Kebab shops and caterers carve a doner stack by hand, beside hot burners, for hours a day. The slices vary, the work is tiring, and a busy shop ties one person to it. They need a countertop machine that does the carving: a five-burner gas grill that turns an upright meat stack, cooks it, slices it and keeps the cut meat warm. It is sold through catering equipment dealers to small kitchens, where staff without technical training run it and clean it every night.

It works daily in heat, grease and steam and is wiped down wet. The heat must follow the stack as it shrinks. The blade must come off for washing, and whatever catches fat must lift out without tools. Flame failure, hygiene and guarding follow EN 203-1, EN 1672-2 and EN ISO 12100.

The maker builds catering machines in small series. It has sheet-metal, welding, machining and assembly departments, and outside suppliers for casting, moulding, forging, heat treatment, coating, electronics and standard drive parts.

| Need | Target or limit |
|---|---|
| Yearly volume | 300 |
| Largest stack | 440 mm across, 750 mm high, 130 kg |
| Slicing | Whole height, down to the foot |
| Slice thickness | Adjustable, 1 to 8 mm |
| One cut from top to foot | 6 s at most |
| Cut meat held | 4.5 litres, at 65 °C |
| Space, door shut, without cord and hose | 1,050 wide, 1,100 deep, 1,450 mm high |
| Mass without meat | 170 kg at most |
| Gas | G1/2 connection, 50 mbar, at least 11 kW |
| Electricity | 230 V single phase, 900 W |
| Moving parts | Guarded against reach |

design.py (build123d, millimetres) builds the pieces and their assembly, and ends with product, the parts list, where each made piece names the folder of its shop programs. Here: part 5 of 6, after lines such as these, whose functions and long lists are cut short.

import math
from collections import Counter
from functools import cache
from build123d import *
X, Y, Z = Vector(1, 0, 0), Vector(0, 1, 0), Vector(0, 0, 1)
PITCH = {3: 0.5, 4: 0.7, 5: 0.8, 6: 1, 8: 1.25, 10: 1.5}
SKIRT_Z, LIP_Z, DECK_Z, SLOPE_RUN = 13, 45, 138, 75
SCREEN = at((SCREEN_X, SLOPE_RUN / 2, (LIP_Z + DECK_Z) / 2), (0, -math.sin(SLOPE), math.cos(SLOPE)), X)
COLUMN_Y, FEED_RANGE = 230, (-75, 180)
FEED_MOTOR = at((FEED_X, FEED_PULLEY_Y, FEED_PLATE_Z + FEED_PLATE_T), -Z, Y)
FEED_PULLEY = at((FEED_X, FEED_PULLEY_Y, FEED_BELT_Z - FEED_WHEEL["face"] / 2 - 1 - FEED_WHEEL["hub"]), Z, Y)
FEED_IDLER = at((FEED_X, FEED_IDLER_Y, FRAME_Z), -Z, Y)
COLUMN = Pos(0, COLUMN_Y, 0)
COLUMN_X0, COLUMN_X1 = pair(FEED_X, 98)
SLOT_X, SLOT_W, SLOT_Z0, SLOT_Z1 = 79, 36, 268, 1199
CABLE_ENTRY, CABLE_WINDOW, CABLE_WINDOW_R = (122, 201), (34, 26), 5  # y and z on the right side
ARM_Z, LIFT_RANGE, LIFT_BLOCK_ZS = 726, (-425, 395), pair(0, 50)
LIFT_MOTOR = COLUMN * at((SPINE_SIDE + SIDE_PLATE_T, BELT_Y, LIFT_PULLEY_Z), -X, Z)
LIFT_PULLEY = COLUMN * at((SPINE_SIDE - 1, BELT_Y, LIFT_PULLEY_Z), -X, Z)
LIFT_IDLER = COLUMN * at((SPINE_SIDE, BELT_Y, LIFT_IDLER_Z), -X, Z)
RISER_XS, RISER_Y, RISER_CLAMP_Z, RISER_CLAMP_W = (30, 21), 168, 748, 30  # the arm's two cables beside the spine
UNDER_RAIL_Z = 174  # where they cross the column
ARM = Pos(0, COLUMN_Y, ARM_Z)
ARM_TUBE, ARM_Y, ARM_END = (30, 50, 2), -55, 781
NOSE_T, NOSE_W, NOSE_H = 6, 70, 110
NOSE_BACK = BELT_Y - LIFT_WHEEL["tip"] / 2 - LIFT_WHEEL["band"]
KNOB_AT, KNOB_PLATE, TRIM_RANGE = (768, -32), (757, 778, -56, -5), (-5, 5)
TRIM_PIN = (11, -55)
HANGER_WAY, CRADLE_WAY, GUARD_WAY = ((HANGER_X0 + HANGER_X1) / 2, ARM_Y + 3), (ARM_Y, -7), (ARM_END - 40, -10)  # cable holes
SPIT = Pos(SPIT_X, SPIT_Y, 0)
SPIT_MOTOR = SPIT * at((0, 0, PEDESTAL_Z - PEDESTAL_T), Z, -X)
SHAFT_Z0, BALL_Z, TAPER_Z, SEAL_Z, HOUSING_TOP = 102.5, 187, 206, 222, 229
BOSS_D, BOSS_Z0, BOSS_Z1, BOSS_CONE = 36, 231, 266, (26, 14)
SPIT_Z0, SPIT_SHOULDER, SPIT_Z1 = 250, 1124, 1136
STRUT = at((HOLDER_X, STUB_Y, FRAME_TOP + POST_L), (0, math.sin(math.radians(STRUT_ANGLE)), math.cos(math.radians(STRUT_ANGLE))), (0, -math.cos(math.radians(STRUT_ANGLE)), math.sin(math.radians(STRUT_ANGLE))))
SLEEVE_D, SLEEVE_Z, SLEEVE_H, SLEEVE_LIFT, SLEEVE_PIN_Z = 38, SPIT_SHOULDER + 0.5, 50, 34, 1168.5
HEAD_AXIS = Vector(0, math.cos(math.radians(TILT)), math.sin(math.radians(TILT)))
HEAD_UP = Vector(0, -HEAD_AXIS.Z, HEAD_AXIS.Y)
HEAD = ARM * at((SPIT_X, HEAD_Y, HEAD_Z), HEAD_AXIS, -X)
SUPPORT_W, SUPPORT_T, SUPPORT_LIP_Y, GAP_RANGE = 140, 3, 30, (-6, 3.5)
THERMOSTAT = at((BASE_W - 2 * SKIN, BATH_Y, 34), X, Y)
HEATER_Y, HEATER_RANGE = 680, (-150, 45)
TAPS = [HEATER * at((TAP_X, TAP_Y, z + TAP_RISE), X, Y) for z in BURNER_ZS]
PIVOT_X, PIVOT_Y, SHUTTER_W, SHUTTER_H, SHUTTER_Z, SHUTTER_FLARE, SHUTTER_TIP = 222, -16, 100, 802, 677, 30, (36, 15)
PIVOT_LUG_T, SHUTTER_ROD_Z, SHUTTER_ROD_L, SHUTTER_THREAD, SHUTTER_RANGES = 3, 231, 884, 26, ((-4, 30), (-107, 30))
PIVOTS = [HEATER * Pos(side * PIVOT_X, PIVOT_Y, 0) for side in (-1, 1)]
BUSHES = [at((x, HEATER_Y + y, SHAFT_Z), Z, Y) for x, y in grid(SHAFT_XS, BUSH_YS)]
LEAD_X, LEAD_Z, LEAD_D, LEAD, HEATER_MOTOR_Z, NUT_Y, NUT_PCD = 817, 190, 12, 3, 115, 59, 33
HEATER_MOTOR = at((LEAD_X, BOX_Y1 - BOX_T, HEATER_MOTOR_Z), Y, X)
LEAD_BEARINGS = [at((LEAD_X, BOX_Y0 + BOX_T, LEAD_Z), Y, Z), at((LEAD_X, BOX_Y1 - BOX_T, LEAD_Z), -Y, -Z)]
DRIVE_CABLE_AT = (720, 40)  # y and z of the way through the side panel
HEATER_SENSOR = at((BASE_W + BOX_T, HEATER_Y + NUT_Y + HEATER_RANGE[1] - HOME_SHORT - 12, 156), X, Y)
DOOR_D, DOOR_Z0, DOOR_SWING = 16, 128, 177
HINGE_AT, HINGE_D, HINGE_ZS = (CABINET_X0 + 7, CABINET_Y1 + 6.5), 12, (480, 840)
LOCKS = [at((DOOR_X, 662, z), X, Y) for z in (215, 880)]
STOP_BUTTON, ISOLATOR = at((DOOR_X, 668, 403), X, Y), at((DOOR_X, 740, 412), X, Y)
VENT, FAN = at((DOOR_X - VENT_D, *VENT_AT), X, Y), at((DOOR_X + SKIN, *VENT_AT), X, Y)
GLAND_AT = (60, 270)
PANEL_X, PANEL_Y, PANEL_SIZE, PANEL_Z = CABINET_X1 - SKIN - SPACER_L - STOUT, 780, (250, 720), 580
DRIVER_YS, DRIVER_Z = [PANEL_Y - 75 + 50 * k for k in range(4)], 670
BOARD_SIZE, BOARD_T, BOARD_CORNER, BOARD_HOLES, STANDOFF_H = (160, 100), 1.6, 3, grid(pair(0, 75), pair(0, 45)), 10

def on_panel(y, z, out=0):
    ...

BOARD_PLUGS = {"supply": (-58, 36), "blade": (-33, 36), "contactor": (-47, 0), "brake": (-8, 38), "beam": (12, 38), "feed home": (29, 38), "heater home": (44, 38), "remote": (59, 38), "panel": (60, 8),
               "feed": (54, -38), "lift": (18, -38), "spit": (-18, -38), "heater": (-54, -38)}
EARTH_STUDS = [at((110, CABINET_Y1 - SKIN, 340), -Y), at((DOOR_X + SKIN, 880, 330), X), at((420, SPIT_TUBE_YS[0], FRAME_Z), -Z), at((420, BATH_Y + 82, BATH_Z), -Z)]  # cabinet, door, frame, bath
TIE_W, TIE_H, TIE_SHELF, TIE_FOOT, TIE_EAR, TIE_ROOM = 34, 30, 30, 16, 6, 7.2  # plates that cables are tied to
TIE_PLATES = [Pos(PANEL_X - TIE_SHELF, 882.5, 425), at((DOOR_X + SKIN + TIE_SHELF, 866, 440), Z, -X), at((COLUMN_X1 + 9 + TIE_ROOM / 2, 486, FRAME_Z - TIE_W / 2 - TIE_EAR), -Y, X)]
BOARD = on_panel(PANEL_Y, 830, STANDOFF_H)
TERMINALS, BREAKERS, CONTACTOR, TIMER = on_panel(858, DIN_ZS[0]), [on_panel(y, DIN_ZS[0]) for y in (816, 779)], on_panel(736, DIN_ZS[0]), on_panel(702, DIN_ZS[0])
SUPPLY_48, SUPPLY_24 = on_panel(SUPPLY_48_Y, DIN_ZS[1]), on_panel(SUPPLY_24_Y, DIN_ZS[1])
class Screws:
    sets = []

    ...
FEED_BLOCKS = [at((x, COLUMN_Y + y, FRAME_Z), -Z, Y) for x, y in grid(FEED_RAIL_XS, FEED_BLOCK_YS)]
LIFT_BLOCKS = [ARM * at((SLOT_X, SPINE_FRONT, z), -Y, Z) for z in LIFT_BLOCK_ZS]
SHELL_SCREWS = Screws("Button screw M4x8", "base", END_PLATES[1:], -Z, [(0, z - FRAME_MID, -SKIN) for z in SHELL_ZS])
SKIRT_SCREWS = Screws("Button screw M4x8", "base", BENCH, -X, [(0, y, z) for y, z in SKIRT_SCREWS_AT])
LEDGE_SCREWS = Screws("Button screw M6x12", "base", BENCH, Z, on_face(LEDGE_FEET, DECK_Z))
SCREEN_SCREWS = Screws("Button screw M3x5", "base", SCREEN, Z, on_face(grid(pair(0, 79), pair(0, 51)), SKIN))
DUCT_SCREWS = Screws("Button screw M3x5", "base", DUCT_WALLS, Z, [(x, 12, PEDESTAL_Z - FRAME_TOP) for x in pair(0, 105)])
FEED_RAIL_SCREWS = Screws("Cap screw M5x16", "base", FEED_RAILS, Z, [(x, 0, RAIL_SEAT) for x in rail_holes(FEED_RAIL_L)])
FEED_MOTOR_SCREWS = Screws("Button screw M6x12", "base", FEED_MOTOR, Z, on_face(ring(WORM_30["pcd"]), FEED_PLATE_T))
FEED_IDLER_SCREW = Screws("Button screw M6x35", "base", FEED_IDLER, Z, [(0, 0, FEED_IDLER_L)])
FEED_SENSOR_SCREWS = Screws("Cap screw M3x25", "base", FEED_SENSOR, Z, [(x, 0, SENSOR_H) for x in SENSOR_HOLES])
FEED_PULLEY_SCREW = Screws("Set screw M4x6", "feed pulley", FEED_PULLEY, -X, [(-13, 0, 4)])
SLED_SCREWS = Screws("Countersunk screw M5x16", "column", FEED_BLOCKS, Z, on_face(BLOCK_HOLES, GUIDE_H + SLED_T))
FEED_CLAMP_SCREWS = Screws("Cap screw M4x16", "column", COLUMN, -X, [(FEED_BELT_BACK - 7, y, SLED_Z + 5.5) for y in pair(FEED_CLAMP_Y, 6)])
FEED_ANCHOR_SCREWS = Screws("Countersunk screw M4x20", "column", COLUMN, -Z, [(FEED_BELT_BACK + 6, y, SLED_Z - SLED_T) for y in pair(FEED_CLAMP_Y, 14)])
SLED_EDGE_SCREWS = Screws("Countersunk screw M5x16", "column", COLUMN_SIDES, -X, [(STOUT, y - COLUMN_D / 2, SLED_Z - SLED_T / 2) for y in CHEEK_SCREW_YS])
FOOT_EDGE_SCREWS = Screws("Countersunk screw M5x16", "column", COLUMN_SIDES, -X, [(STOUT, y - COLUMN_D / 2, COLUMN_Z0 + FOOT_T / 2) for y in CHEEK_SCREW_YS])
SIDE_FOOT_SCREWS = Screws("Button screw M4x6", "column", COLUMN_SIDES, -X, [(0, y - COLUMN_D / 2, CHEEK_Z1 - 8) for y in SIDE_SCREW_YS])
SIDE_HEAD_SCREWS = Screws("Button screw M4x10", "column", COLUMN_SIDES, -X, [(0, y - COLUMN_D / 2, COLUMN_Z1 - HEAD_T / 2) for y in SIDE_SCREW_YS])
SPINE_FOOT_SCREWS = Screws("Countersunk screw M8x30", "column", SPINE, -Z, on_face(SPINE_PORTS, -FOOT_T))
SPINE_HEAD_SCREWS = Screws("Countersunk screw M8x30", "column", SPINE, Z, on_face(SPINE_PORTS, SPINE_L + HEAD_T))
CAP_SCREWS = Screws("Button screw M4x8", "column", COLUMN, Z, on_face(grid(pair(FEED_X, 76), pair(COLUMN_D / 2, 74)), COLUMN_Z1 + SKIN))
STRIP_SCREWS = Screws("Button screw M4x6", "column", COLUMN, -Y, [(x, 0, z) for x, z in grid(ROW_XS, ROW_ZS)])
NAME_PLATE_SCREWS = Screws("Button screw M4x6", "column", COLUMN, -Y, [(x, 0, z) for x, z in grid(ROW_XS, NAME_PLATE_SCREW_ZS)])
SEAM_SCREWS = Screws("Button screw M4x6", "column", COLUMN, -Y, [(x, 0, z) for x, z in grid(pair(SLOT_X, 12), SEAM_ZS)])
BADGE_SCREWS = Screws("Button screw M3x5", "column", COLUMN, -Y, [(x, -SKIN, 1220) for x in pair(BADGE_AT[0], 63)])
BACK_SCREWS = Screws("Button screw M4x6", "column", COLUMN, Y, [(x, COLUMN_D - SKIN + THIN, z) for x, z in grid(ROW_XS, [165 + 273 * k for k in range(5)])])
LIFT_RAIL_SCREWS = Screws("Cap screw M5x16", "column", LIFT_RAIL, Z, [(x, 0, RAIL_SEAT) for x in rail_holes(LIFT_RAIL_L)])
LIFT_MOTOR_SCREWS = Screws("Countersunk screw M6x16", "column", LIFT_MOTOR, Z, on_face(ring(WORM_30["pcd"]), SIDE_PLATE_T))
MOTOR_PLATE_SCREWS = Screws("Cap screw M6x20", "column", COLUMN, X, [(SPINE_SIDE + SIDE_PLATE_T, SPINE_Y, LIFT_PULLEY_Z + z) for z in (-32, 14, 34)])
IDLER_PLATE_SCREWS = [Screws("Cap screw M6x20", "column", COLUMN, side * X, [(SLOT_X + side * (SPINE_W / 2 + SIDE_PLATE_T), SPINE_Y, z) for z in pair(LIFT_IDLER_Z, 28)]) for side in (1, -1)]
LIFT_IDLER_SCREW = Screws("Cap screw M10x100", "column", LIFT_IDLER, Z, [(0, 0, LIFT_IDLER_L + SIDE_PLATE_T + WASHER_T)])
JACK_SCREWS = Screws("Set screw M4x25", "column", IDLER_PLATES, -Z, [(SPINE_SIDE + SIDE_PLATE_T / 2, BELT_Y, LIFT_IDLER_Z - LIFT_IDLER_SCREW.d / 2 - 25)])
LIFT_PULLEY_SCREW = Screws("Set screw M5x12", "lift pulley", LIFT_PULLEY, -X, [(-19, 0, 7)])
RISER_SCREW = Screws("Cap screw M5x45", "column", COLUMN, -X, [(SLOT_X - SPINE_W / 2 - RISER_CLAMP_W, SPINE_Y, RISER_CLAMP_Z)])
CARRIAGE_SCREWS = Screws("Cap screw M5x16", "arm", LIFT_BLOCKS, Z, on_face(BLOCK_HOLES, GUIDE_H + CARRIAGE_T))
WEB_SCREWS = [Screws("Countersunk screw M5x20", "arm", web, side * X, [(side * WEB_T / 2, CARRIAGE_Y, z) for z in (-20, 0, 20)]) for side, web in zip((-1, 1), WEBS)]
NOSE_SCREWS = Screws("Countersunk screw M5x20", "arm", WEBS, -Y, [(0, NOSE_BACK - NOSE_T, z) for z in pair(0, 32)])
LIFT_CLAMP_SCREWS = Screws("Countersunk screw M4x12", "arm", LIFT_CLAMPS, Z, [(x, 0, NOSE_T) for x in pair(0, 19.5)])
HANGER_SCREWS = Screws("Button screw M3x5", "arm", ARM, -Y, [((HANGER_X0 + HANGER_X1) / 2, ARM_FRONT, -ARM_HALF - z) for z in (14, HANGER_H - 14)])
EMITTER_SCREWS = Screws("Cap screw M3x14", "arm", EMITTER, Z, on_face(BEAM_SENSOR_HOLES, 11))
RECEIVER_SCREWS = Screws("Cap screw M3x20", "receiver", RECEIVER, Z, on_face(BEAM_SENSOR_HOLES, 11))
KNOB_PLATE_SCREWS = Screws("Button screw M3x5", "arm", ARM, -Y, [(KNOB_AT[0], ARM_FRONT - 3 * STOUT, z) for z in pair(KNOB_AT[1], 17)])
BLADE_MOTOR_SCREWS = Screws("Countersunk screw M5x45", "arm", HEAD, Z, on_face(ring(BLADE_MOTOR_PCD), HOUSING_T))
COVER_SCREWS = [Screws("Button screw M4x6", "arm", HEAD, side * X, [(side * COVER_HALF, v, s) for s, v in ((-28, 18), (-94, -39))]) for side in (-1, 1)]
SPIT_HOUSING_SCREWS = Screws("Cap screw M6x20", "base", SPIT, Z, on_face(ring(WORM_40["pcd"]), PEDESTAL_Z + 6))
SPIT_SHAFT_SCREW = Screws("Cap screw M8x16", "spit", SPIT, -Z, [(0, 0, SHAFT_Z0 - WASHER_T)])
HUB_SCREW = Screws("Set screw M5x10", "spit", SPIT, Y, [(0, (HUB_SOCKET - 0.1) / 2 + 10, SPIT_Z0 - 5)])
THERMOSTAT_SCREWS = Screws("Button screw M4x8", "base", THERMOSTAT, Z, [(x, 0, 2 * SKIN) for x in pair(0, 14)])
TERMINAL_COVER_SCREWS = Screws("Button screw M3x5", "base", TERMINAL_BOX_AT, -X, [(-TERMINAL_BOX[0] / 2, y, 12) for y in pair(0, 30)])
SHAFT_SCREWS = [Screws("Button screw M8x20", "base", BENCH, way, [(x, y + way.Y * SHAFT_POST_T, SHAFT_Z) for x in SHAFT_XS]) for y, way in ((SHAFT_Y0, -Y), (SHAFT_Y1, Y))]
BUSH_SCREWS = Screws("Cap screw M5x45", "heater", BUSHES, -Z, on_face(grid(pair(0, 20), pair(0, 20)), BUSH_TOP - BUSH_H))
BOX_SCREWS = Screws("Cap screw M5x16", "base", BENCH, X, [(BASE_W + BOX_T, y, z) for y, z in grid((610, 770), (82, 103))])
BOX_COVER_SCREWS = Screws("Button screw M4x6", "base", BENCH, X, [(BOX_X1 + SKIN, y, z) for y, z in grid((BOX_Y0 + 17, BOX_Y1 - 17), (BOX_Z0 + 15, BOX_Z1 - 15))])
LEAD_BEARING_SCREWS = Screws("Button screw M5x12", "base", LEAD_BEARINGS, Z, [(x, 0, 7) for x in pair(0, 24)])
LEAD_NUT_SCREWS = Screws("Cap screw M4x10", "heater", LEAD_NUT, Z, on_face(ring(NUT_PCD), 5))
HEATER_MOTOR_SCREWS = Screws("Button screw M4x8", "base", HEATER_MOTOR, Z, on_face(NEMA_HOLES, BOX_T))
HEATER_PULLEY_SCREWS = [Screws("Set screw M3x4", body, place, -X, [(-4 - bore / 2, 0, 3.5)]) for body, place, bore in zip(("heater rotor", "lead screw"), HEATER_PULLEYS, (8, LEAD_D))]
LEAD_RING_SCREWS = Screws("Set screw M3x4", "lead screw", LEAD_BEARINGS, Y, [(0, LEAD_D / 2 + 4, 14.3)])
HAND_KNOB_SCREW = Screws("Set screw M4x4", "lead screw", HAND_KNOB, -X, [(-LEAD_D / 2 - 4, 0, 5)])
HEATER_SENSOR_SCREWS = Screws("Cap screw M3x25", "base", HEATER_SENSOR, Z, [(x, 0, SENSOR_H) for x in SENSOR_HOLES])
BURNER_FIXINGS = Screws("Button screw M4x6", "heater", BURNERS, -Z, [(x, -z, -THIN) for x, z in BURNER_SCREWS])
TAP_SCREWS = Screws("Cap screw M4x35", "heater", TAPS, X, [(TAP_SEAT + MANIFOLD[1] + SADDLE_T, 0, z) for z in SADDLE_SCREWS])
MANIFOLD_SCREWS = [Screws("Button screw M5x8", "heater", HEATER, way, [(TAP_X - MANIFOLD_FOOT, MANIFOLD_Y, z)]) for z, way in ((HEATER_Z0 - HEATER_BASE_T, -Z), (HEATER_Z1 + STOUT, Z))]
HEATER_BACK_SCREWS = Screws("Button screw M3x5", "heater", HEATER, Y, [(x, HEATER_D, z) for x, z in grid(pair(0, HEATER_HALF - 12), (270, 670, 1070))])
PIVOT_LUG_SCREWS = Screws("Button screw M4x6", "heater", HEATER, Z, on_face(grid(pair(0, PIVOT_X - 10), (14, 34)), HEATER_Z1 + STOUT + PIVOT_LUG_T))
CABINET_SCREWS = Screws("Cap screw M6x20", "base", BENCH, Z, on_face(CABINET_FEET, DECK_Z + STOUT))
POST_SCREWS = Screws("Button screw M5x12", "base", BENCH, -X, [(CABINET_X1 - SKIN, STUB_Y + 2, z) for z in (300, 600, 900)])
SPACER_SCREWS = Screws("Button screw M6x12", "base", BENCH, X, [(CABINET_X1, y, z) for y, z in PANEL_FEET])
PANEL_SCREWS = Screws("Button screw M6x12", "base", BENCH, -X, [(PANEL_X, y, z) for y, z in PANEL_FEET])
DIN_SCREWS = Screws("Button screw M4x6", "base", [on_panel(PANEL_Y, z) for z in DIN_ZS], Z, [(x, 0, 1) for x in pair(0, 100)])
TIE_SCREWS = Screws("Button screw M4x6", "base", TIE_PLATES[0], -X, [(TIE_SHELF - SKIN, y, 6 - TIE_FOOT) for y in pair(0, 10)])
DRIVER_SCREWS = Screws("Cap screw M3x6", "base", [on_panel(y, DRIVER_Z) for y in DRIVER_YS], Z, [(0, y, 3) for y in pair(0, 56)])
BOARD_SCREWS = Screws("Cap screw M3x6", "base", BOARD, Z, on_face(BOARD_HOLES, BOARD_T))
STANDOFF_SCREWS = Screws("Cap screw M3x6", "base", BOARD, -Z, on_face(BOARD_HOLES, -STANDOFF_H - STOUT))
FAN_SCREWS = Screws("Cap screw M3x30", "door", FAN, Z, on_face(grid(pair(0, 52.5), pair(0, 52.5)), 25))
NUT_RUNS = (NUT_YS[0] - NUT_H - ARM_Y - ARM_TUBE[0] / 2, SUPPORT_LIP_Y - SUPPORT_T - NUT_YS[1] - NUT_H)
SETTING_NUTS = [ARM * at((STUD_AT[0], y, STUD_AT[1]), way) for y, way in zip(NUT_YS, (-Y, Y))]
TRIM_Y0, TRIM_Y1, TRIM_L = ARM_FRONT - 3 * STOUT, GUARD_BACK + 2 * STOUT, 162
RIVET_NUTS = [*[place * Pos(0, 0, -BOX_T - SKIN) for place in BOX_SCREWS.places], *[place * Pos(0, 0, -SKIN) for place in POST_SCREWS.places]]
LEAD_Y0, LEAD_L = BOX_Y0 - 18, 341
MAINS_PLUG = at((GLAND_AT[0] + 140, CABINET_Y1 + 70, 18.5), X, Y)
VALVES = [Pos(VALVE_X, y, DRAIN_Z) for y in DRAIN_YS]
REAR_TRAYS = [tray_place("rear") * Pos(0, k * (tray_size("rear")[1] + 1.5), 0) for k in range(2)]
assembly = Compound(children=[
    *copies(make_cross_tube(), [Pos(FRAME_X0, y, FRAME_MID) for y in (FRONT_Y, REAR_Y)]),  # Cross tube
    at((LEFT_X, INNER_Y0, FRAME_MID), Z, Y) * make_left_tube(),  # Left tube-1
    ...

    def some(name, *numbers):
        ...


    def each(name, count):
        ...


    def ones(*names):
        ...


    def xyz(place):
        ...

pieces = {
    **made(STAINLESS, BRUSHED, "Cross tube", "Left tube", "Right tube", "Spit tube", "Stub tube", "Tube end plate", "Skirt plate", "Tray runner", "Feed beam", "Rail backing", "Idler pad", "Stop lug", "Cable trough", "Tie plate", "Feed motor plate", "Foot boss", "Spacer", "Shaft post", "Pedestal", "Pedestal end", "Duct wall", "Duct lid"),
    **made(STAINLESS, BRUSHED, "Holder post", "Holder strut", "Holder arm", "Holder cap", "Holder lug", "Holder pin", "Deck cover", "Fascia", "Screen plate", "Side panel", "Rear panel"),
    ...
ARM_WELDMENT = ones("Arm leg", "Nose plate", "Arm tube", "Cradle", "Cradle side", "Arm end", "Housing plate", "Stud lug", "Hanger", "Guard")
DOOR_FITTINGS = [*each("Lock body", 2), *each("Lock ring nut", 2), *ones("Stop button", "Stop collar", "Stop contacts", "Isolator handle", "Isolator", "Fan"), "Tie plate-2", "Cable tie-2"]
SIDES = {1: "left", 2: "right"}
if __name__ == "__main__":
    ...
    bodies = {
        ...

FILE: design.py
        "arm": [*ARM_WELDMENT, "Magnet-2", *some("Cable bush", 2, 3, 4, 5), *[copy for name in ("Lift block", "Web", "Lift clamp", "Guide screw", "Blade bearing outer", "Thumb screw") for copy in each(name, 2)], *ones("Carriage", "Hanger cover", "Knob plate", "Trim washer", "Beam emitter", "Quill", "Bearing spacer", "Blade seal", "Blade motor", "Crown", "Blade cover", "Motor cover", "Motor cap")],
        "blade": [*each("Blade bearing inner", 2), *ones("Spindle", "Inner spacer", "Circlip", "Blade motor shaft", "Coupling pin", "Drive pin", "Index pin", "Blade", "Blade screw")],
        "support": ones("Support", "Support stud"), "front nut": ["Setting nut-1"], "back nut": ["Setting nut-2"],
        "receiver": ones("Receiver block", "Beam receiver", "Shoulder screw"), "trim screw": ones("Trim screw", "Trim knob", "Lock nut M4"),
        "spit": ones("Spit gear output", "Spit bearing inner", "Taper cone", "Spit shaft", "Key", "Large washer", "Hub boss", "Hub disc", "Hub skirt", "Spit", "Spit collar", "Plate carrier", "Meat plate", "Meat"),
        "sleeve": ones("Drop sleeve", "Catch pin"),
        "heater": [*each("Bush block", 4), *each("Manifold cap", 2), *[copy for name in ("Gas tap", "Tap saddle", "Tap gasket", "Burner", "Burner mesh", "Flame probe", "Thin nut M6") for copy in each(name, 5)], *each("Plaque", 10), *each("Pivot lug", 2), *each("Wave washer", 2), "Magnet-3", *ones("Lead nut", "Heater base", "Reflector", "Left heater side", "Right heater side", "Heater top", "Heater back", "Handle", "Manifold", "Gas inlet")],
        "lead screw": [*each("Flange bearing ring", 2), *ones("Lead screw", "Hand knob", "Screw pulley")], "heater rotor": ones("Heater motor shaft", "Motor pulley"),
        **{f"{side} shutter": [f"{name}-{k}" for name in ("Shutter", "Shutter rod", "Thin nut M8", "Lock nut M8")] for k, side in SIDES.items()},
        **{f"tap {k}": [f"Tap spindle-{k}", f"Tap knob-{k}"] for k in range(1, 6)},
        **{f"valve {k}": [f"Valve handle-{k}"] for k in (1, 2)},
        "thermostat": ones("Thermostat spindle", "Thermostat knob"),
        "door": [*ones("Cabinet door", "Door seal", "Vent hood", "Filter mat"), *each("Door stile", 2), *each("Door batten", 2), *each("Hinge door leaf", 2), "Earth stud-2", "Nut M5-2", *DOOR_FITTINGS],
        **{f"lock {k}": [f"Lock barrel-{k}", f"Lock cam-{k}"] for k in (1, 2)},
    }
    for s in Screws.sets:
        bodies[s.body] += s.copies

    def joined(kind, to, *others):
        return [[other, to, kind] for other in others]

    # Cut edges are deburred. Welds are TIG, blended and pickled, but for the stud-welded earth studs; glue on a thread is thread locker, and on a bearing retaining compound.
    joins = [
        *[join for k in (1, 2) for join in joined("weld", f"Cross tube-{k}", "Left tube-1", "Right tube-1")],
        *[join for k in (1, 2) for join in joined("weld", f"Spit tube-{k}", "Left tube-1", "Right tube-1", "Pedestal-1", f"Duct wall-{k}")],
        *joined("weld", "Cross tube-1", "Feed beam-1", *some("Tube end plate", 2, 3), *some("Foot boss", 1, 3), *some("Spacer", 5, 6)),
        *joined("weld", "Cross tube-2", "Feed motor plate-1", "Skirt plate-1", "Tube end plate-4", *each("Tray runner", 2), *some("Foot boss", 2, 4), *some("Spacer", 2, 4), *some("Shaft post", 3, 4)),
        *joined("weld", "Stub tube-1", "Left tube-1", "Feed beam-1", "Feed motor plate-1", "Tube end plate-1", *some("Spacer", 1, 3), "Holder post-1"),
        *joined("weld", "Spit tube-2", *some("Shaft post", 1, 2), *each("Tray runner", 2)), *joined("weld", "Left tube-1", "Cable trough-1"),
        *joined("weld", "Pedestal-1", "Pedestal end-1"), *joined("weld", "Feed beam-1", *each("Rail backing", 2), "Idler pad-1", *each("Stop lug", 2)), *joined("weld", "Spit tube-1", "Earth stud-3"),
        *joined("press", "Right tube-1", *each("Rivet nut", 4)), *joined("press", "Holder post-1", *some("Rivet nut", 5, 6, 7)),  # also upset behind the wall
        ["Tie plate-2", "Cabinet door-1", "weld"], ["Tie plate-3", "Left tube-1", "weld"], *[[f"Cable tie-{k}", f"Tie plate-{k}", "tie"] for k in (1, 2, 3)],
        *joined("press", "Idler pad-1", "Cable sleeve-1"), *joined("press", "Cabinet floor-1", "Floor trim-1"), *joined("press", "Right column side-1", "Window trim-1"),
        *joined("weld", "Holder strut-1", "Holder post-1", "Holder arm-1"), *joined("weld", "Holder arm-1", *each("Holder cap", 2), "Holder lug-1"), *joined("weld", "Holder lug-1", "Holder pin-1"),
        *joined("weld", "Deck cover-1", "Fascia-1", "Rear panel-1"), *joined("weld", "Side panel-1", "Fascia-1", "Rear panel-1"),
        *joined("glue", "Touch panel-1", "Display-1"), *joined("glue", "Fascia-1", "Remote receiver-1"),
        *joined("press", "Touch panel-1", *each("Panel clip", 2)),  # they hook in and are jacked against the plate by their own screws
        *joined("glue", "Sled-1", "Magnet-1"), *joined("glue", "Carriage-1", "Magnet-2"), *joined("glue", "Heater base-1", "Magnet-3"),
        *joined("weld", "Right column side-1", "Cable hood-1"), *joined("press", "Drop sleeve-1", "Catch pin-1"),
        *[[f"Cable bush-{k + 1}", wall, "snap"] for k, wall in enumerate(ones("Feed beam", "Arm tube", "Cradle", "Cradle side", "Arm end") + some("Terminal box end", 2, 1))], ["Wide cable bush-1", "Side panel-1", "snap"], ["Wide cable bush-2", "Drive cover-1", "snap"],
        *joined("weld", "Arm leg-1", "Nose plate-1", "Arm tube-1"), *joined("weld", "Cradle-1", "Arm tube-1", "Cradle side-1", "Housing plate-1"), *joined("weld", "Cradle side-1", "Arm end-1", "Housing plate-1", "Stud lug-1"), *joined("weld", "Arm tube-1", "Hanger-1"), *joined("weld", "Arm end-1", "Guard-1"),
        *joined("weld", "Motor cover-1", "Motor cap-1"), *joined("weld", "Support-1", "Support stud-1"), *joined("glue", "Trim screw-1", "Trim knob-1"),
        *joined("glue", "Quill-1", *each("Blade bearing outer", 2)), *joined("press", "Quill-1", "Blade seal-1"), *joined("press", "Spindle-1", *each("Blade bearing inner", 2), "Drive pin-1", "Index pin-1"),
        *joined("snap", "Spindle-1", "Circlip-1"), *joined("press", "Blade motor shaft-1", "Coupling pin-1"),
        *joined("glue", "Spit housing-1", "Spit bearing outer-1"), *joined("press", "Spit housing-1", "Taper cup-1", "Spit seal-1"), *joined("press", "Spit shaft-1", "Spit bearing inner-1", "Taper cone-1"),
        *joined("weld", "Hub disc-1", "Hub boss-1", "Hub skirt-1"), *joined("weld", "Spit collar-1", "Spit-1", "Plate carrier-1"),
        *joined("rests", "Spit shaft-1", "Spit-1"), *joined("rests", "Plate carrier-1", "Meat plate-1"), *joined("rests", "Meat plate-1", "Meat-1"),
        *[join for name in ("Front tray", "Side tray", "Strip tray", "Left tray", "Bath", "Terminal box") for join in joined("weld", f"{name}-1", *each(f"{name} end", 2))],
        *[join for k in (1, 2) for join in joined("weld", f"Rear tray-{k}", *some("Rear tray end", 2 * k - 1, 2 * k))],
        *joined("weld", "Tray rim-1", "Front tray-1", *each("Front tray end", 2)), *joined("weld", "Bath rim-1", "Bath-1", *each("Bath end", 2)), *joined("weld", "Bath-1", *each("Drain elbow", 2), "Earth stud-4"), *joined("glue", "Bath-1", "Heating mat-1"),
        *joined("rests", "Cross tube-1", "Bath rim-1"), *joined("rests", "Spit tube-1", "Bath rim-1", "Side tray-1"), *joined("rests", "Bath rim-1", "Front tray-1", "Strip tray-1"),
        *joined("rests", "Spit tube-2", "Rear tray-1", "Side tray-1"), *[join for k in (1, 2) for join in joined("rests", f"Tray runner-{k}", *each("Rear tray", 2))], *joined("rests", "Duct lid-1", "Left tray-1"),
        *joined("press", "Thermostat spindle-1", "Thermostat knob-1"), *[[f"Tap knob-{k}", f"Tap spindle-{k}", "press"] for k in range(1, 6)],
        *[[f"Rubber ring-{k}", f"Guide shaft-{2 - k % 2}", "press"] for k in range(1, 5)],
        *joined("weld", "Reflector-1", *ones("Heater base", "Left heater side", "Right heater side", "Heater top")), *joined("weld", "Right heater side-1", "Handle-1"),
        *[join for side in ("Left", "Right") for join in joined("weld", f"{side} heater side-1", "Heater base-1", "Heater top-1")],
        *joined("weld", "Manifold-1", *each("Manifold cap", 2), "Gas inlet-1"), *[join for k in SIDES for join in joined("weld", f"Shutter rod-{k}", f"Shutter-{k}", f"Thin nut M8-{k}")],
        *joined("weld", "Cabinet wall-1", "Cabinet floor-1", "Cabinet roof-1", "Outlet hood-1", "Earth stud-1", *each("Hinge pin leaf", 2)), *joined("weld", "Cabinet door-1", "Vent hood-1", *each("Door stile", 2), *each("Door batten", 2), "Earth stud-2", *each("Hinge door leaf", 2)),
        ["Door rail-1", "Cabinet floor-1", "weld"], ["Door rail-2", "Cabinet roof-1", "weld"], ["Type plate-1", "Cabinet wall-1", "glue"], *joined("glue", "Door seal-1", *each("Door stile", 2), *each("Door batten", 2)),
        *joined("snap", "Stop button-1", "Stop contacts-1"), *joined("snap", "Isolator handle-1", "Isolator-1"),
        *joined("snap", "DIN rail-1", *each("Circuit breaker", 2), *ones("Terminal block", "Contactor", "Timer relay")), *joined("snap", "DIN rail-2", *ones("Stepper supply", "Control supply")),
        *joined("clamp", "DIN rail-2", *each("Rail end stop", 4)),
    ]

    def joint(name, kind, on, place, axis=None, span=None, moves=None, **more):
        return {"name": name, "type": kind, "on": on, "moves": moves or name, "at": xyz(place), "axis": xyz(axis or place.z_axis.direction), **({"range": list(span)} if span else {}), **more}

    NUTS_UNDONE = {"front nut": round(360 * GAP_RANGE[1] / PITCH[5]), "back nut": round(-360 * GAP_RANGE[0] / PITCH[5])}

    # All three slides run between buffers. The controller stops feed and heater at the stack. Up to feed 65 the blade runs out below the meat;
    # further in it is over the plate, and the stroke ends at lift -385. The heater draws back for cutting, and feed less heater stays under 245.
    joints = [
        joint("feed", "slide", "base", FEED_BLOCKS[0], Y, FEED_RANGE, "column"),
        joint("lift", "slide", "column", LIFT_BLOCKS[0], Z, LIFT_RANGE, "arm"),
        joint("blade", "hinge", "arm", HEAD), joint("spit", "hinge", "base", SPIT * Pos(0, 0, TAPER_Z)),
        joint("heater", "slide", "base", BUSHES[0], Y, HEATER_RANGE),
        joint("feed pulley", "hinge", "base", FEED_PULLEY), joint("feed idler", "hinge", "base", FEED_IDLER, Z),
        joint("lift pulley", "hinge", "column", LIFT_PULLEY, X), joint("lift idler", "hinge", "column", LIFT_IDLER, X),
        joint("lead screw", "hinge", "base", LEAD_BEARINGS[0]), joint("heater rotor", "hinge", "base", HEATER_MOTOR),
        joint("gap", "slide", "arm", SETTING_NUTS[0], Y, GAP_RANGE, "support", after=NUTS_UNDONE, holds_by=ones("Setting nut", "Stud lug")),
        *[joint(name, "screw", "support", place, span=(0, 360 * run / PITCH[5]), pitch=PITCH[5]) for name, run, place in zip(NUTS_UNDONE, NUT_RUNS, SETTING_NUTS)],
        joint("trim", "slide", "arm", ARM * Pos(ARM_END, *TRIM_PIN), Y, TRIM_RANGE, "receiver"), joint("trim screw", "hinge", "arm", ARM * Pos(KNOB_AT[0], TRIM_Y0, KNOB_AT[1]), Y, holds_by=ones("Trim washer", "Lock nut M4")),
        joint("sleeve", "turn-slide", "base", SPIT * Pos(0, 0, SLEEVE_PIN_Z), Z, range={"slide": [0, SLEEVE_LIFT], "turn": [0, 180]}, after={"sleeve.slide": SLEEVE_LIFT}, holds_by=ones("Catch pin", "Holder pin")),
        # The stack as drawn ends the shutters' swing inward; round a thinner one they close further
        *[joint(f"{side} shutter", "hinge", "heater", PIVOTS[k - 1] * Pos(0, 0, SHUTTER_Z), Z * (3 - 2 * k), SHUTTER_RANGES[k - 1], holds_by=[f"Wave washer-{k}", f"Lock nut M8-{k}"]) for k, side in SIDES.items()],
        *[joint(f"tap {k + 1}", "hinge", "heater", place, span=(0, 160), holds_by=[f"Gas tap-{k + 1}", f"Tap spindle-{k + 1}"]) for k, place in enumerate(TAPS)],
        *[joint(f"valve {k + 1}", "hinge", "base", place, span=(0, 90), holds_by=[f"Drain valve-{k + 1}", f"Valve handle-{k + 1}"]) for k, place in enumerate(VALVES)],
        joint("thermostat", "hinge", "base", THERMOSTAT, span=(0, 270), holds_by=ones("Thermostat", "Thermostat spindle")),
        *[joint(f"lock {k + 1}", "hinge", "door", place, span=(0, 90), holds_by=[f"Lock body-{k + 1}", f"Lock barrel-{k + 1}"]) for k, place in enumerate(LOCKS)],
        joint("door", "hinge", "base", Pos(*HINGE_AT, HINGE_ZS[0]), -Z, (0, DOOR_SWING), after={"lock 1": 90, "lock 2": 90}, holds_by="hand"),
    ]

    def stops(name, span, low, high):
        return [{"joint": name, "at": end, "between": between} for end, between in zip(span, (low, high))]

    def per_mm(wheel):
        return round(360 / (wheel["teeth"] * wheel["pitch"]), 4)

    # ---- Order of assembly
    def put(copies, way, travel=60, **more):
        return {"put": copies if isinstance(copies, list) else [copies], "from": xyz(way), "travel": travel, **more}

    def first(*copies):
        return {"put": list(copies)}

    def along(copies, *path):
        return {"put": copies if isinstance(copies, list) else [copies], "path": [xyz(move) for move in path]}

    def laid_on(*bands):
        """Belts are slipped over their wheels while slack, and trims and ties laid round by hand"""
        return {"put": list(bands), "in_place": "wound"}

    def group(name, *steps):
        return {"group": name, "steps": list(steps)}

    def fasten(*sets, clear_by=4, then=None):
        """One step for the screws of a set that go in from the same side."""
        steps = []
        for s in sets:
            ways = [xyz(place.z_axis.direction) for place in s.places]
            steps += [along([copy for copy, other in zip(s.copies, ways) if other == way], Vector(way) * (s.length + clear_by), *([then] if then else [])) for k, way in enumerate(ways) if way not in ways[:k]]
        return steps

    def tray(name, k, *more):
        return group(f"{name.lower()} {k}", first(f"{name}-{k}"), put(f"{name} end-{2 * k - 1}", -X), put(f"{name} end-{2 * k}", X), *more)

    STRUT_UP = STRUT.x_axis.direction
    HEATER_BACK = {copy: [0, HEATER_RANGE[1], 0] for body in ("heater", "left shutter", "right shutter", *[f"tap {k}" for k in range(1, 6)]) for copy in bodies[body]}
    order = [
        first("Cross tube-1"), put(ones("Left tube", "Right tube", "Feed beam"), Y), put(each("Spit tube", 2), Z, 80), put("Stub tube-1", Z, 80), put("Cross tube-2", Y), put(["Feed motor plate-1", *each("Tray runner", 2)], Z, 80),
        put([*each("Rail backing", 2), "Idler pad-1", *each("Stop lug", 2), "Cable trough-1"], -Z, 80),
        put([*some("Tube end plate", 1, 2), "Skirt plate-1"], -X), put(some("Tube end plate", 3, 4), X), put(each("Foot boss", 4), -Z), put(each("Spacer", 6), Z), put(each("Shaft post", 4), Z),
        put("Pedestal-1", Z, 120), put("Pedestal end-1", X), put(each("Duct wall", 2), Z, 90),
        put("Holder post-1", Z), put("Holder strut-1", STRUT_UP), put("Holder arm-1", Z), put("Holder cap-1", -X), put("Holder cap-2", X), put("Holder lug-1", Z), put("Holder pin-1", -Z),
        put(["Tie plate-3", "Earth stud-3"], -Z), put("Nut M5-3", -Z), put(each("Rivet nut", 4), X), put(some("Rivet nut", 5, 6, 7), -X),
        put("Drop sleeve-1", -Z), put("Catch pin-1", X), put(each("Nut M10", 4), -Z), put(each("Levelling foot", 4), -Z),

        put(each("Feed rail", 2), -Z), *fasten(FEED_RAIL_SCREWS), put(some("Feed block", 1, 3), Y, 420), put(some("Feed block", 2, 4), Y, 330), put("Rubber buffer-1", Y), put("Rubber buffer-2", -Y),
        put(ones("Feed gear motor", "Feed output shaft"), Z, 120), *fasten(FEED_MOTOR_SCREWS), put("Feed pulley-1", -Z), *fasten(FEED_PULLEY_SCREW),
        put(ones("Feed idler", "Feed idler sleeve"), -Z), *fasten(FEED_IDLER_SCREW), put("Cable bush-1", Z), put("Cable sleeve-1", -Z), put("Home sensor-1", -Z), *fasten(FEED_SENSOR_SCREWS), laid_on("Feed belt-1"),
        put("Feed anchor-1", -Z), put("Feed clamp-1", -Z), *fasten(FEED_CLAMP_SCREWS),
        group("sled", first("Sled-1"), put("Magnet-1", Z)), put("@sled", -Z), *fasten(SLED_SCREWS, FEED_ANCHOR_SCREWS),

        group("spit bearing", first("Spit shaft-1"), put(ones("Taper cup", "Taper cone"), -Z, 130), put(ones("Spit bearing outer", "Spit bearing inner"), -Z, 110), put("Spit housing-1", -Z, 140), put("Spit seal-1", Z), put("Key-1", X)),
        put("@spit bearing", Z, 100), put(ones("Spit gear motor", "Spit gear output"), -Z, 140), *fasten(SPIT_HOUSING_SCREWS, then=Z * 60), put("Large washer-1", -Z), *fasten(SPIT_SHAFT_SCREW),
        put("Duct lid-1", Z, 90), *fasten(DUCT_SCREWS),
        group("hub", first("Hub disc-1"), put("Hub boss-1", Z), put("Hub skirt-1", -Z)), put("@hub", Z, 80), *fasten(HUB_SCREW),
        group("shell", first("Deck cover-1"), put("Fascia-1", -Y, 170), put("Side panel-1", X), put("Rear panel-1", Y)),
        put("@shell", Z, 1300), *fasten(SHELL_SCREWS, SKIRT_SCREWS, LEDGE_SCREWS),
        group("thermostat box", first("Terminal box-1"), put("Terminal box end-1", -Y), put("Terminal box end-2", Y), put("Cable bush-6", Y), put("Cable bush-7", -Y), put("Thermostat-1", -Z)),
        put("@thermostat box", -Z), *fasten(THERMOSTAT_SCREWS), put("Terminal cover-1", -Z), *fasten(TERMINAL_COVER_SCREWS), put("Thermostat spindle-1", X), put("Thermostat knob-1", X),
        group("screen", first("Screen plate-1"), put(ones("Touch panel", "Display"), SCREEN.z_axis.direction), put("Panel clip-1", X), put("Panel clip-2", -X)),
        put("@screen", SCREEN.z_axis.direction), *fasten(SCREEN_SCREWS), along("Remote receiver-1", Y * 6, -Z * 60),
        group("drive box", first("Drive box-1"), put("Home sensor-2", X), *fasten(HEATER_SENSOR_SCREWS), put(["Flange bearing-1", "Flange bearing ring-1"], Y), put(["Flange bearing-2", "Flange bearing ring-2"], -Y), *fasten(LEAD_BEARING_SCREWS, clear_by=30, then=X * 80), put(ones("Heater motor", "Heater motor shaft"), -Y), *fasten(HEATER_MOTOR_SCREWS)),
        put("@drive box", X), *fasten(BOX_SCREWS),

        group("arm", first("Cradle-1"), put("Cradle side-1", X), put("Arm tube-1", -X), put("Arm end-1", X), put("Arm leg-1", Y), put("Nose plate-1", Y), put("Housing plate-1", HEAD_AXIS), put("Stud lug-1", X), put("Hanger-1", -Z), put("Guard-1", X),
              put("Cable bush-2", -Z, 100), along("Cable bush-3", X * 10, Z * 100), along("Cable bush-4", -X * 10, Z * 100), put("Cable bush-5", Y),
              group("spindle", first("Quill-1"), put("Blade seal-1", HEAD_AXIS), put("Spindle-1", HEAD_AXIS), put(["Blade bearing outer-2", "Blade bearing inner-2"], -HEAD_AXIS), put("Inner spacer-1", -HEAD_AXIS),
                    put(["Blade bearing outer-1", "Blade bearing inner-1"], -HEAD_AXIS), put("Circlip-1", -HEAD_AXIS), put("Bearing spacer-1", -HEAD_AXIS), put(ones("Drive pin", "Index pin"), HEAD_AXIS)),
              put("@spindle", -HEAD_AXIS, 170), group("blade motor", first("Blade motor-1", "Blade motor shaft-1"), put("Coupling pin-1", X)), put("@blade motor", -HEAD_AXIS, 130), *fasten(BLADE_MOTOR_SCREWS),
              group("motor cover", first("Motor cover-1"), put("Motor cap-1", -HEAD_AXIS)), put("@motor cover", HEAD_UP, 110), *fasten(*COVER_SCREWS),
              put("Beam emitter-1", Y), *fasten(EMITTER_SCREWS), put("Hanger cover-1", -Z, 100), *fasten(HANGER_SCREWS), put("Knob plate-1", -Y), *fasten(KNOB_PLATE_SCREWS),
              group("receiver", first("Receiver block-1"), put("Beam receiver-1", Y), *fasten(RECEIVER_SCREWS)), put("@receiver", -X), put("Shoulder screw-1", X),
              put("Trim screw-1", -Y, TRIM_L), put("Trim knob-1", -Y), put("Trim washer-1", Y), put("Lock nut M4-1", Y),
              group("support", first("Support-1"), put("Support stud-1", -Y), put("Setting nut-2", -Y)), put("Setting nut-1", -Z), put("@support", Y, 150), put(each("Guide screw", 2), -Z),
              put("Blade-1", HEAD_AXIS), put("Blade screw-1", HEAD_AXIS), put("Crown-1", HEAD_UP, 130), put("Blade cover-1", HEAD_AXIS), put("Thumb screw-1", X), put("Thumb screw-2", -X)),
        group("column", first("Spine-1"), put("Column foot-1", -Z), *fasten(SPINE_FOOT_SCREWS), put("Lift rail-1", -Y), *fasten(LIFT_RAIL_SCREWS), put("Rubber buffer-3", Z), put("Cable clamp-1", -X), *fasten(RISER_SCREW),
              group("lift drive", first("Lift motor plate-1"), put(ones("Lift gear motor", "Lift output shaft"), X, 80), *fasten(LIFT_MOTOR_SCREWS), put("Lift pulley-1", -X), *fasten(LIFT_PULLEY_SCREW)), put("@lift drive", Z, 120), *fasten(MOTOR_PLATE_SCREWS),
              group("carriage", first("Carriage-1"), put(each("Lift block", 2), Y), *fasten(CARRIAGE_SCREWS), put("Web-1", -X), put("Web-2", X), *fasten(*WEB_SCREWS), put("Magnet-2", X)), put("@carriage", Z, 700),
              put("Idler plate-1", X), put("Idler plate-2", -X), *fasten(*IDLER_PLATE_SCREWS), put("Lift sensor-1", X), put("Sensor nut-1", -X), put("Sensor nut-2", X),
              put(ones("Lift idler", "Lift idler sleeve"), -Y, 80), put("Washer M10-2", -X), *fasten(LIFT_IDLER_SCREW), put("Washer M10-1", X), put("Nut M10-5", X),
              group("column head", first("Column head-1"), put("Rubber buffer-4", -Z)), put("@column head", Z), *fasten(SPINE_HEAD_SCREWS), laid_on("Lift belt-1"), *fasten(JACK_SCREWS), put(each("Nut M4", 2), -Z, 20), put("Cheek-1", -X), put("Cheek-2", X), *fasten(FOOT_EDGE_SCREWS),
              group("right side", first("Right column side-1"), put("Cable hood-1", X)), put("Left column side-1", -X), put("@right side", X), laid_on("Window trim-1"), *fasten(SIDE_FOOT_SCREWS, SIDE_HEAD_SCREWS),
              put("@arm", -Y, 120), *fasten(NOSE_SCREWS), *[along(f"Lift clamp-{k}", Y * 12, Z * rise, X * 60, Y * 200) for k, rise in ((1, -70), (2, 70))], *fasten(LIFT_CLAMP_SCREWS),
              put("Left strip-1", -X, 100), along("Right strip-1", -Y * 3, -Z * 1000), *fasten(STRIP_SCREWS), put("Seam plate-1", Z, 130), *fasten(SEAM_SCREWS),
              put("Top plate-1", -Y), *fasten(NAME_PLATE_SCREWS), put("Name plate-1", -Y), *fasten(BADGE_SCREWS), put("Column back-1", Y), *fasten(BACK_SCREWS), put("Column cap-1", Z), *fasten(CAP_SCREWS)),
        put("@column", Z, 140), put(SLED_EDGE_SCREWS.copies[:4], -X), along(SLED_EDGE_SCREWS.copies[4:], X * 20, Z * 4, X * 40),
        tray("Bath", 1, put("Bath rim-1", Z), put([*each("Drain elbow", 2), "Earth stud-4"], -Z), put(["Heating mat-1", "Nut M5-4"], -Z)), put("@bath 1", Z, 140),
        put(each("Barrel nipple", 2), X, 110), put([*each("Drain valve", 2), *each("Valve handle", 2)], X),

        group("heater", first("Heater base-1"), put("Reflector-1", Z), put("Left heater side-1", -X), put("Right heater side-1", X), put("Heater top-1", Z), put("Handle-1", X),
              group("manifold", first("Manifold-1"), put("Manifold cap-1", -Z), put("Manifold cap-2", Z), put("Gas inlet-1", Y), put(each("Tap gasket", 5), -Y), put([*each("Gas tap", 5), *each("Tap spindle", 5)], -Y), put(each("Tap saddle", 5), Y), *fasten(TAP_SCREWS)),
              along("@manifold", -X * 48, Y * 120), *fasten(*MANIFOLD_SCREWS),
              put([*each("Burner", 5), *each("Plaque", 10), *each("Burner mesh", 5)], Y, 160), *fasten(BURNER_FIXINGS), put(each("Flame probe", 5), -Y), put(each("Thin nut M6", 5), Y),
              put(each("Tap knob", 5), X), put("Heater back-1", Y), *fasten(HEATER_BACK_SCREWS),
              *[step for k, side in SIDES.items() for step in (group(f"{side} shutter", first(f"Shutter rod-{k}"), put(f"Shutter-{k}", -Y), put(f"Thin nut M8-{k}", Z)), put(f"@{side} shutter", Z))],
              put(each("Pivot lug", 2), Z), *fasten(PIVOT_LUG_SCREWS), put(each("Wave washer", 2), Z), put(each("Lock nut M8", 2), Z),
              put(each("Bush block", 4), -Z), *fasten(BUSH_SCREWS), put(each("Guide shaft", 2), Y, 330), put(some("Rubber ring", 1, 2), -Y), put(some("Rubber ring", 3, 4), Y),
              put("Lead nut-1", -Y), *fasten(LEAD_NUT_SCREWS), put("Magnet-3", -Y)),
        put("@heater", Z, 100), *fasten(*SHAFT_SCREWS), put("Lead screw-1", Y, LEAD_L), put(ones("Motor pulley", "Screw pulley"), Y), *fasten(*HEATER_PULLEY_SCREWS), laid_on("Heater belt-1"), put("Hand knob-1", -Y), *fasten(LEAD_RING_SCREWS, HAND_KNOB_SCREW),
        put("Wide cable bush-1", X), put("Drive cover-1", X, 90), *fasten(BOX_COVER_SCREWS), put("Wide cable bush-2", -Z, 30),

        group("cabinet", first("Cabinet wall-1"), put("Cabinet floor-1", -Z), put("Cabinet roof-1", Z), put(each("Door rail", 2), -X), put([*each("Hinge pin leaf", 2), "Outlet hood-1"], Y), put("Type plate-1", -Y), put("Earth stud-1", -Y), put("Nut M5-1", -Y), put("Cord gland-1", Y), put("Gland nut-1", -Y)),
        put("@cabinet", -X, 240), along(CABINET_SCREWS.copies, Z * 40, Y * 20, -X * 200), *fasten(POST_SCREWS), laid_on("Floor trim-1"), put(some("Spacer", 7, 8, 9, 10), -X), *fasten(SPACER_SCREWS),
        group("panel", first("Mounting plate-1"), put(each("DIN rail", 2), -X), *fasten(DIN_SCREWS), put("Tie plate-1", -X), *fasten(TIE_SCREWS), put(each("Stepper driver", 4), -X), *fasten(DRIVER_SCREWS), put(each("Board standoff", 4), -X), *fasten(STANDOFF_SCREWS), put("Controller board-1", -X), *fasten(BOARD_SCREWS),
              put(some("Rail end stop", 1, 2), -Y, 130), put(some("Rail end stop", 3, 4), Y, 130), put([*each("Circuit breaker", 2), *ones("Terminal block", "Contactor", "Timer relay", "Stepper supply", "Control supply")], -X)),
        put("@panel", -X, 220), *fasten(PANEL_SCREWS),
        group("door", first("Cabinet door-1"), put("Vent hood-1", -X), put(each("Door stile", 2), X), put(each("Door batten", 2), X), put(each("Hinge door leaf", 2), Y), put(["Earth stud-2", "Tie plate-2"], X), put("Nut M5-2", X), put([*each("Lock body", 2), *each("Lock barrel", 2)], -X), put(each("Lock ring nut", 2), X), put(each("Lock cam", 2), X),
              put(ones("Stop button", "Stop collar", "Isolator handle"), -X), put(ones("Stop contacts", "Isolator", "Fan", "Door seal"), X), *fasten(FAN_SCREWS), put("Filter mat-1", -Z, 200)),
        along("@door", Z * 22, Y * 19, -X * 80), laid_on(*each("Cable tie", 3)),

        # What follows lies loose, and comes out again for cleaning.
        tray("Rear tray", 2), {**along("@rear tray 2", -Y * (REAR_TRAYS[1].position.Y - REAR_TRAYS[0].position.Y), Z * 160), "aside": HEATER_BACK}, tray("Rear tray", 1), {**put("@rear tray 1", Z, 160), "aside": HEATER_BACK},
        tray("Side tray", 1), along("@side tray 1", Z * 3, -Y * 14, X * 22, Z * 160), tray("Strip tray", 1), put("@strip tray 1", Z, 160), tray("Left tray", 1), put("@left tray 1", Z, 100),
        tray("Front tray", 1, put("Tray rim-1", Z)), along("@front tray 1", Z * 30, -Y * 380),
        group("stack", first("Spit-1"), put("Spit collar-1", -Z), put("Plate carrier-1", Z, 860), put("Meat plate-1", Z, 860), put("Meat-1", Z, 860)),
        {**along("@stack", Z * (BOSS_Z1 - SPIT_Z0 + 3), -Y * 4), "aside": {copy: [0, 0, SLEEVE_LIFT] for copy in bodies["sleeve"]}}, put("Mains plug-1", Z),
    ]

    # ---- Cables
    # Under the base they are also tied along the frame's tubes; only the ties that take a moving loop's pull are drawn
    def cable(d, colour, *route):
        """A route of corners, each rounded to a little over three diameters; a body's name holds for the corners after it."""
        body, corners, through = "base", [], []
        for item in route:
            if isinstance(item, str):
                body = item
            else:
                corners.append((body, Vector(xyz(item))))
        ways = [(b - a).normalized() for (_, a), (_, b) in zip(corners, corners[1:])]
        for (body, corner), before, after in zip(corners, [ways[0], *ways], [*ways, ways[-1]]):
            back = 3.2 * d * math.tan(math.radians(before.get_angle(after)) / 2)
            through += [[body, xyz(corner + way * (side * back)), xyz(way)] for way, side in ((before, -1), (after, 1))[:1 + (back > 0.1)]]
        return {"d": d, "finish": colour if colour == "copper" else f"{colour} rubber", "through": through}

    def on(frame, *points):
        return [(frame * Pos(*point)).position for point in points]

    def plug(name, x):
        socket = (BOARD * Pos(*BOARD_PLUGS[name], BOARD_T + 8)).position
        return socket, Vector(x, socket.Y, socket.Z)

    def to_floor(start, lane, z, x=28):
        """Down the cabinet in front of the supplies, and through its floor."""
        corner = Vector(start[1])
        return [*start, (corner.X, corner.Y, 370), (x, lane, 200), (x, lane, z)]

    def from_driver(k, lane, z, x=28):
        y, plug_z = DRIVER_YS[k] - 8, DRIVER_Z - 24
        return to_floor([(PANEL_X - 88, y, plug_z), (48, y, plug_z)], lane, z, x)

    def from_board(name, lane, z, x=28):
        return to_floor(plug(name, 37), lane, z, x)

    LOOP_X, LOOP_Y, LOOP_Z, LOOP_RS = COLUMN_X1 + 9, 245, 73, (54, 46.5, 40, 34.5)

    def half_round(centre, r, start, way):
        """Corners round a half circle, from the side that start points to, setting out along way."""
        return [Vector(centre) + (start * math.cos(a) + way * math.sin(a)) * (r / math.cos(math.pi / 8)) for a in (math.pi * (2 * k + 1) / 8 for k in range(4))]

    def to_column(k, lane):
        """Four nested loops, the thickest outermost, roll in the trough at 7 diameters' radius or more, and rise into the hood."""
        r, y = LOOP_RS[k], COLUMN_Y + CABLE_ENTRY[0] + 11 - 7 * k
        bow = half_round((LOOP_X, LOOP_Y, LOOP_Z), r, -Z, -Y)
        return [(LOOP_X, lane, LOOP_Z - r), (LOOP_X, 420, LOOP_Z - r), *bow[:2], "column", *bow[2:], (LOOP_X, y, LOOP_Z + r), (LOOP_X, y, CABLE_ENTRY[1])]

    def to_arm(k):
        """Across under the rail, up the spine's left side, down in a hanging loop, and through the nose plate into the arm."""
        x, y, z, front = RISER_XS[k], CABLE_ENTRY[0] + 4 - 7 * k, 3 - 6 * k, NOSE_BACK - NOSE_T / 2
        bow = half_round((x, (120 + front) / 2, 490), (120 - front) / 2, Y, -Z)
        return [*on(COLUMN, (172, y, CABLE_ENTRY[1]), (146, y - 5, UNDER_RAIL_Z), (x, y - 5, UNDER_RAIL_Z), (x, RISER_Y, 290), (x, RISER_Y, 790), (x, 120, 790), (x, 120, 740), *bow[:2]),
                "arm", *on(COLUMN, *bow[2:]), *on(ARM, (x, front, z), (SLOT_X + 7, front, z), (SLOT_X + 7, ARM_Y + 3, z))]

    def to_door(k):
        """A loop beside the hinges, tied at both ends."""
        lane = 14 - (0, 5, 11.5, 17, 21.5, 25, 27.5)[k]
        (x0, y0, _), (x1, y1, _) = (xyz(plate * Pos(-TIE_ROOM / 2, side * lane, 0)) for plate, side in zip(TIE_PLATES, (1, -1)))
        return [(x0, y0, 400), (x0, y0, 590), (x1, y1, 590), "door", (x1, y1, 404 - 9 * k)]

    def on_rail(place, u, v, out=34):
        return (place * Pos(u, v, out)).position

    def arch(d, colour, start, end, rise):
        z = max(start.Z, end.Z) + rise if rise > 0 else min(start.Z, end.Z) + rise
        return cable(d, colour, start, (start.X, start.Y, z), (end.X, end.Y, z), end)

    def riser(d, colour, start, end):
        middle = (start.Z + end.Z) / 2
        return cable(d, colour, start, (start.X, start.Y, middle - 14), (end.X, end.Y, middle + 14), end)

    HANGER_X, WAY_Y, WAY_Z, UNDER_DECK = HANGER_WAY[0], *DRIVE_CABLE_AT, DECK_Z - 10
    # 230 V, 5.3 A at most: cord, terminals, isolator; breaker 1 feeds the 24 V supply and, through two poles of the contactor, the 48 V supply; breaker 2 feeds the bath's thermostat and mat. Both trip at 30 mA to earth.
    # Earth goes from the terminals to a stud of its own on cabinet, door, frame and bath.
    # 48 V 10 A: four stepper drivers of 4.2 A, each with a 4 x 1 mm2 cable to its motor (feed, lift, spit, heater); step, direction and enable come from the board, and a stall alarm goes back to it.
    # 24 V 10 A: board, fan, and the chain of stop button, timer and contactor coil. The contactor's third pole feeds only the blade: 5.5 A, through a 10 A fuse and a shunt whose comparator chops it at 9 A.
    # The lift's brake (0.3 A) has a contact of its own, the contactor's make auxiliary, so that the coasting blade can't hold it off; the break auxiliary lays 1.5 ohm across the blade's motor.
    # The stop button thus cuts every motor, drops the brake, and stops the blade in about a second. The board feeds and reads three home switches, the light beam, the remote receiver (5 V) and the touch panel (RS-485).
    cables = [
        cable(9, "black", MAINS_PLUG, MAINS_PLUG * Pos(0, 0, -140), (GLAND_AT[0], MAINS_PLUG.position.Y, GLAND_AT[1]), (GLAND_AT[0], 866, GLAND_AT[1]), on_rail(TERMINALS, -8, -12, 48)),
        cable(2.5, "green", on_rail(TERMINALS, -18, 28), on_rail(TERMINALS, -18, 50), (110, 900, 352), EARTH_STUDS[0] * Pos(0, 0, 12)),
        cable(2.5, "green", EARTH_STUDS[0] * Pos(0, 0, 12), (110, 900, 350), *to_door(0), EARTH_STUDS[1] * Pos(0, 0, 34), EARTH_STUDS[1] * Pos(0, 0, 12)),
        cable(2.5, "green", EARTH_STUDS[0] * Pos(0, 0, 12), (110, 902, 330), (110, 902, 230), (21, 822, 175), (21, 822, 20), (420, 822, 20), EARTH_STUDS[2] * Pos(0, 0, 35), EARTH_STUDS[2] * Pos(0, 0, 12)),
        arch(2.5, "green", *[(stud * Pos(0, 0, 12)).position for stud in EARTH_STUDS[2:]], -14),
        cable(6, "black", on_rail(TERMINALS, -6, 28), on_rail(TERMINALS, -6, 70), *to_door(1), ISOLATOR * Pos(23, -17, 24)),
        cable(6, "black", on_rail(BREAKERS[0], 0, 42), on_rail(BREAKERS[0], 0, 76), *to_door(2), ISOLATOR * Pos(23, -17, 36)),
        arch(4, "black", on_rail(BREAKERS[0], 10, 42, 20), on_rail(BREAKERS[1], 0, 42, 20), 18),
        arch(4, "black", on_rail(BREAKERS[0], 8, -42), on_rail(CONTACTOR, -10, -39), -22),
        cable(5, "black", on_rail(BREAKERS[0], -8, -42), on_rail(BREAKERS[0], -8, -66), on_rail(BREAKERS[0], -8, -66, 96), on_rail(SUPPLY_24, -6, -62.5, 96)),
        riser(5, "black", on_rail(CONTACTOR, -10, 39), on_rail(SUPPLY_48, -20, -62.5)),
        riser(4, "red", on_rail(CONTACTOR, 10, 39, 50), on_rail(SUPPLY_24, 22, -62.5, 50)),
        arch(3, "red", on_rail(TIMER, 0, 45), on_rail(CONTACTOR, 12, 39), 14),

        cable(4, "grey", on_rail(SUPPLY_24, -22, -62.5, 70), on_rail(SUPPLY_24, -22, -90, 70), *to_door(3), (4, STOP_BUTTON.position.Y, 350), STOP_BUTTON * Pos(0, -22, 24)),
        cable(4, "grey", on_rail(TIMER, 0, 45, 46), on_rail(TIMER, 0, 72, 46), *to_door(4), (14, STOP_BUTTON.position.Y + 6, 344), STOP_BUTTON * Pos(6, -22, 34)),
        *[cable(2, colour, on_rail(SUPPLY_24, u, -62.5, 80), on_rail(SUPPLY_24, u, -84, 80), *to_door(k), FAN * Pos(62 + u, 60, 20)) for colour, u, k in (("red", -12, 5), ("black", -16, 6))],
        *[riser(4, "red", on_rail(SUPPLY_48, -30, 62.5, 20 + 12 * k), on_rail(on_panel(y, DRIVER_Z), 5, -50, 20 + 12 * k)) for k, y in enumerate(DRIVER_YS)],
        cable(5, "red", *plug("supply", 110), (110, 880, 780), (110, 880, 620), on_rail(SUPPLY_24, -20, 62.5, 57)),
        cable(4, "red", *[point + Y * 5 for point in plug("supply", 120)], (120, 904, 780), (120, 904, 410), on_rail(CONTACTOR, 0, 80, 58), on_rail(CONTACTOR, 0, 39, 58)),
        cable(6, "grey", *plug("contactor", 130), (130, 896, 780), (130, 896, 396), on_rail(CONTACTOR, -16, 70, 40), on_rail(CONTACTOR, -16, 39, 40)),
        *[cable(4, "grey", *plug(name, 62), (62, y - 8, DRIVER_Z + 24), (PANEL_X - 88, y - 8, DRIVER_Z + 24)) for name, y in zip(("feed", "lift", "spit", "heater"), DRIVER_YS)],

        cable(7, "black", *from_driver(0, 823, UNDER_DECK, 56), (154, 823, UNDER_DECK), FEED_MOTOR * Pos(118, 64, -41)),
        cable(7, "black", *from_driver(1, 756, LOOP_Z - LOOP_RS[0]), *to_column(0, 756), *on(COLUMN, (150, 133, CABLE_ENTRY[1]), (150, 124, 300)), LIFT_MOTOR * Pos(133, 64, -28)),
        cable(7, "black", *from_driver(2, 813, 49), (382, 813, 49), (382, 534, 49), SPIT_MOTOR * Pos(133, -74, -48.5)),
        cable(7, "black", *from_driver(3, 795, WAY_Z), (690, 795, WAY_Z), (690, WAY_Y + 4, WAY_Z), (LEAD_X, WAY_Y + 4, WAY_Z), (LEAD_X, WAY_Y + 4, HEATER_MOTOR_Z), HEATER_MOTOR * Pos(0, 0, -56)),
        cable(4, "grey", *from_board("heater home", 787, WAY_Z), (680, 787, WAY_Z), (680, WAY_Y - 5, WAY_Z), (LEAD_X - 3, WAY_Y - 5, WAY_Z), (LEAD_X - 3, WAY_Y - 5, 156), HEATER_SENSOR * Pos(-13, 0, 10)),
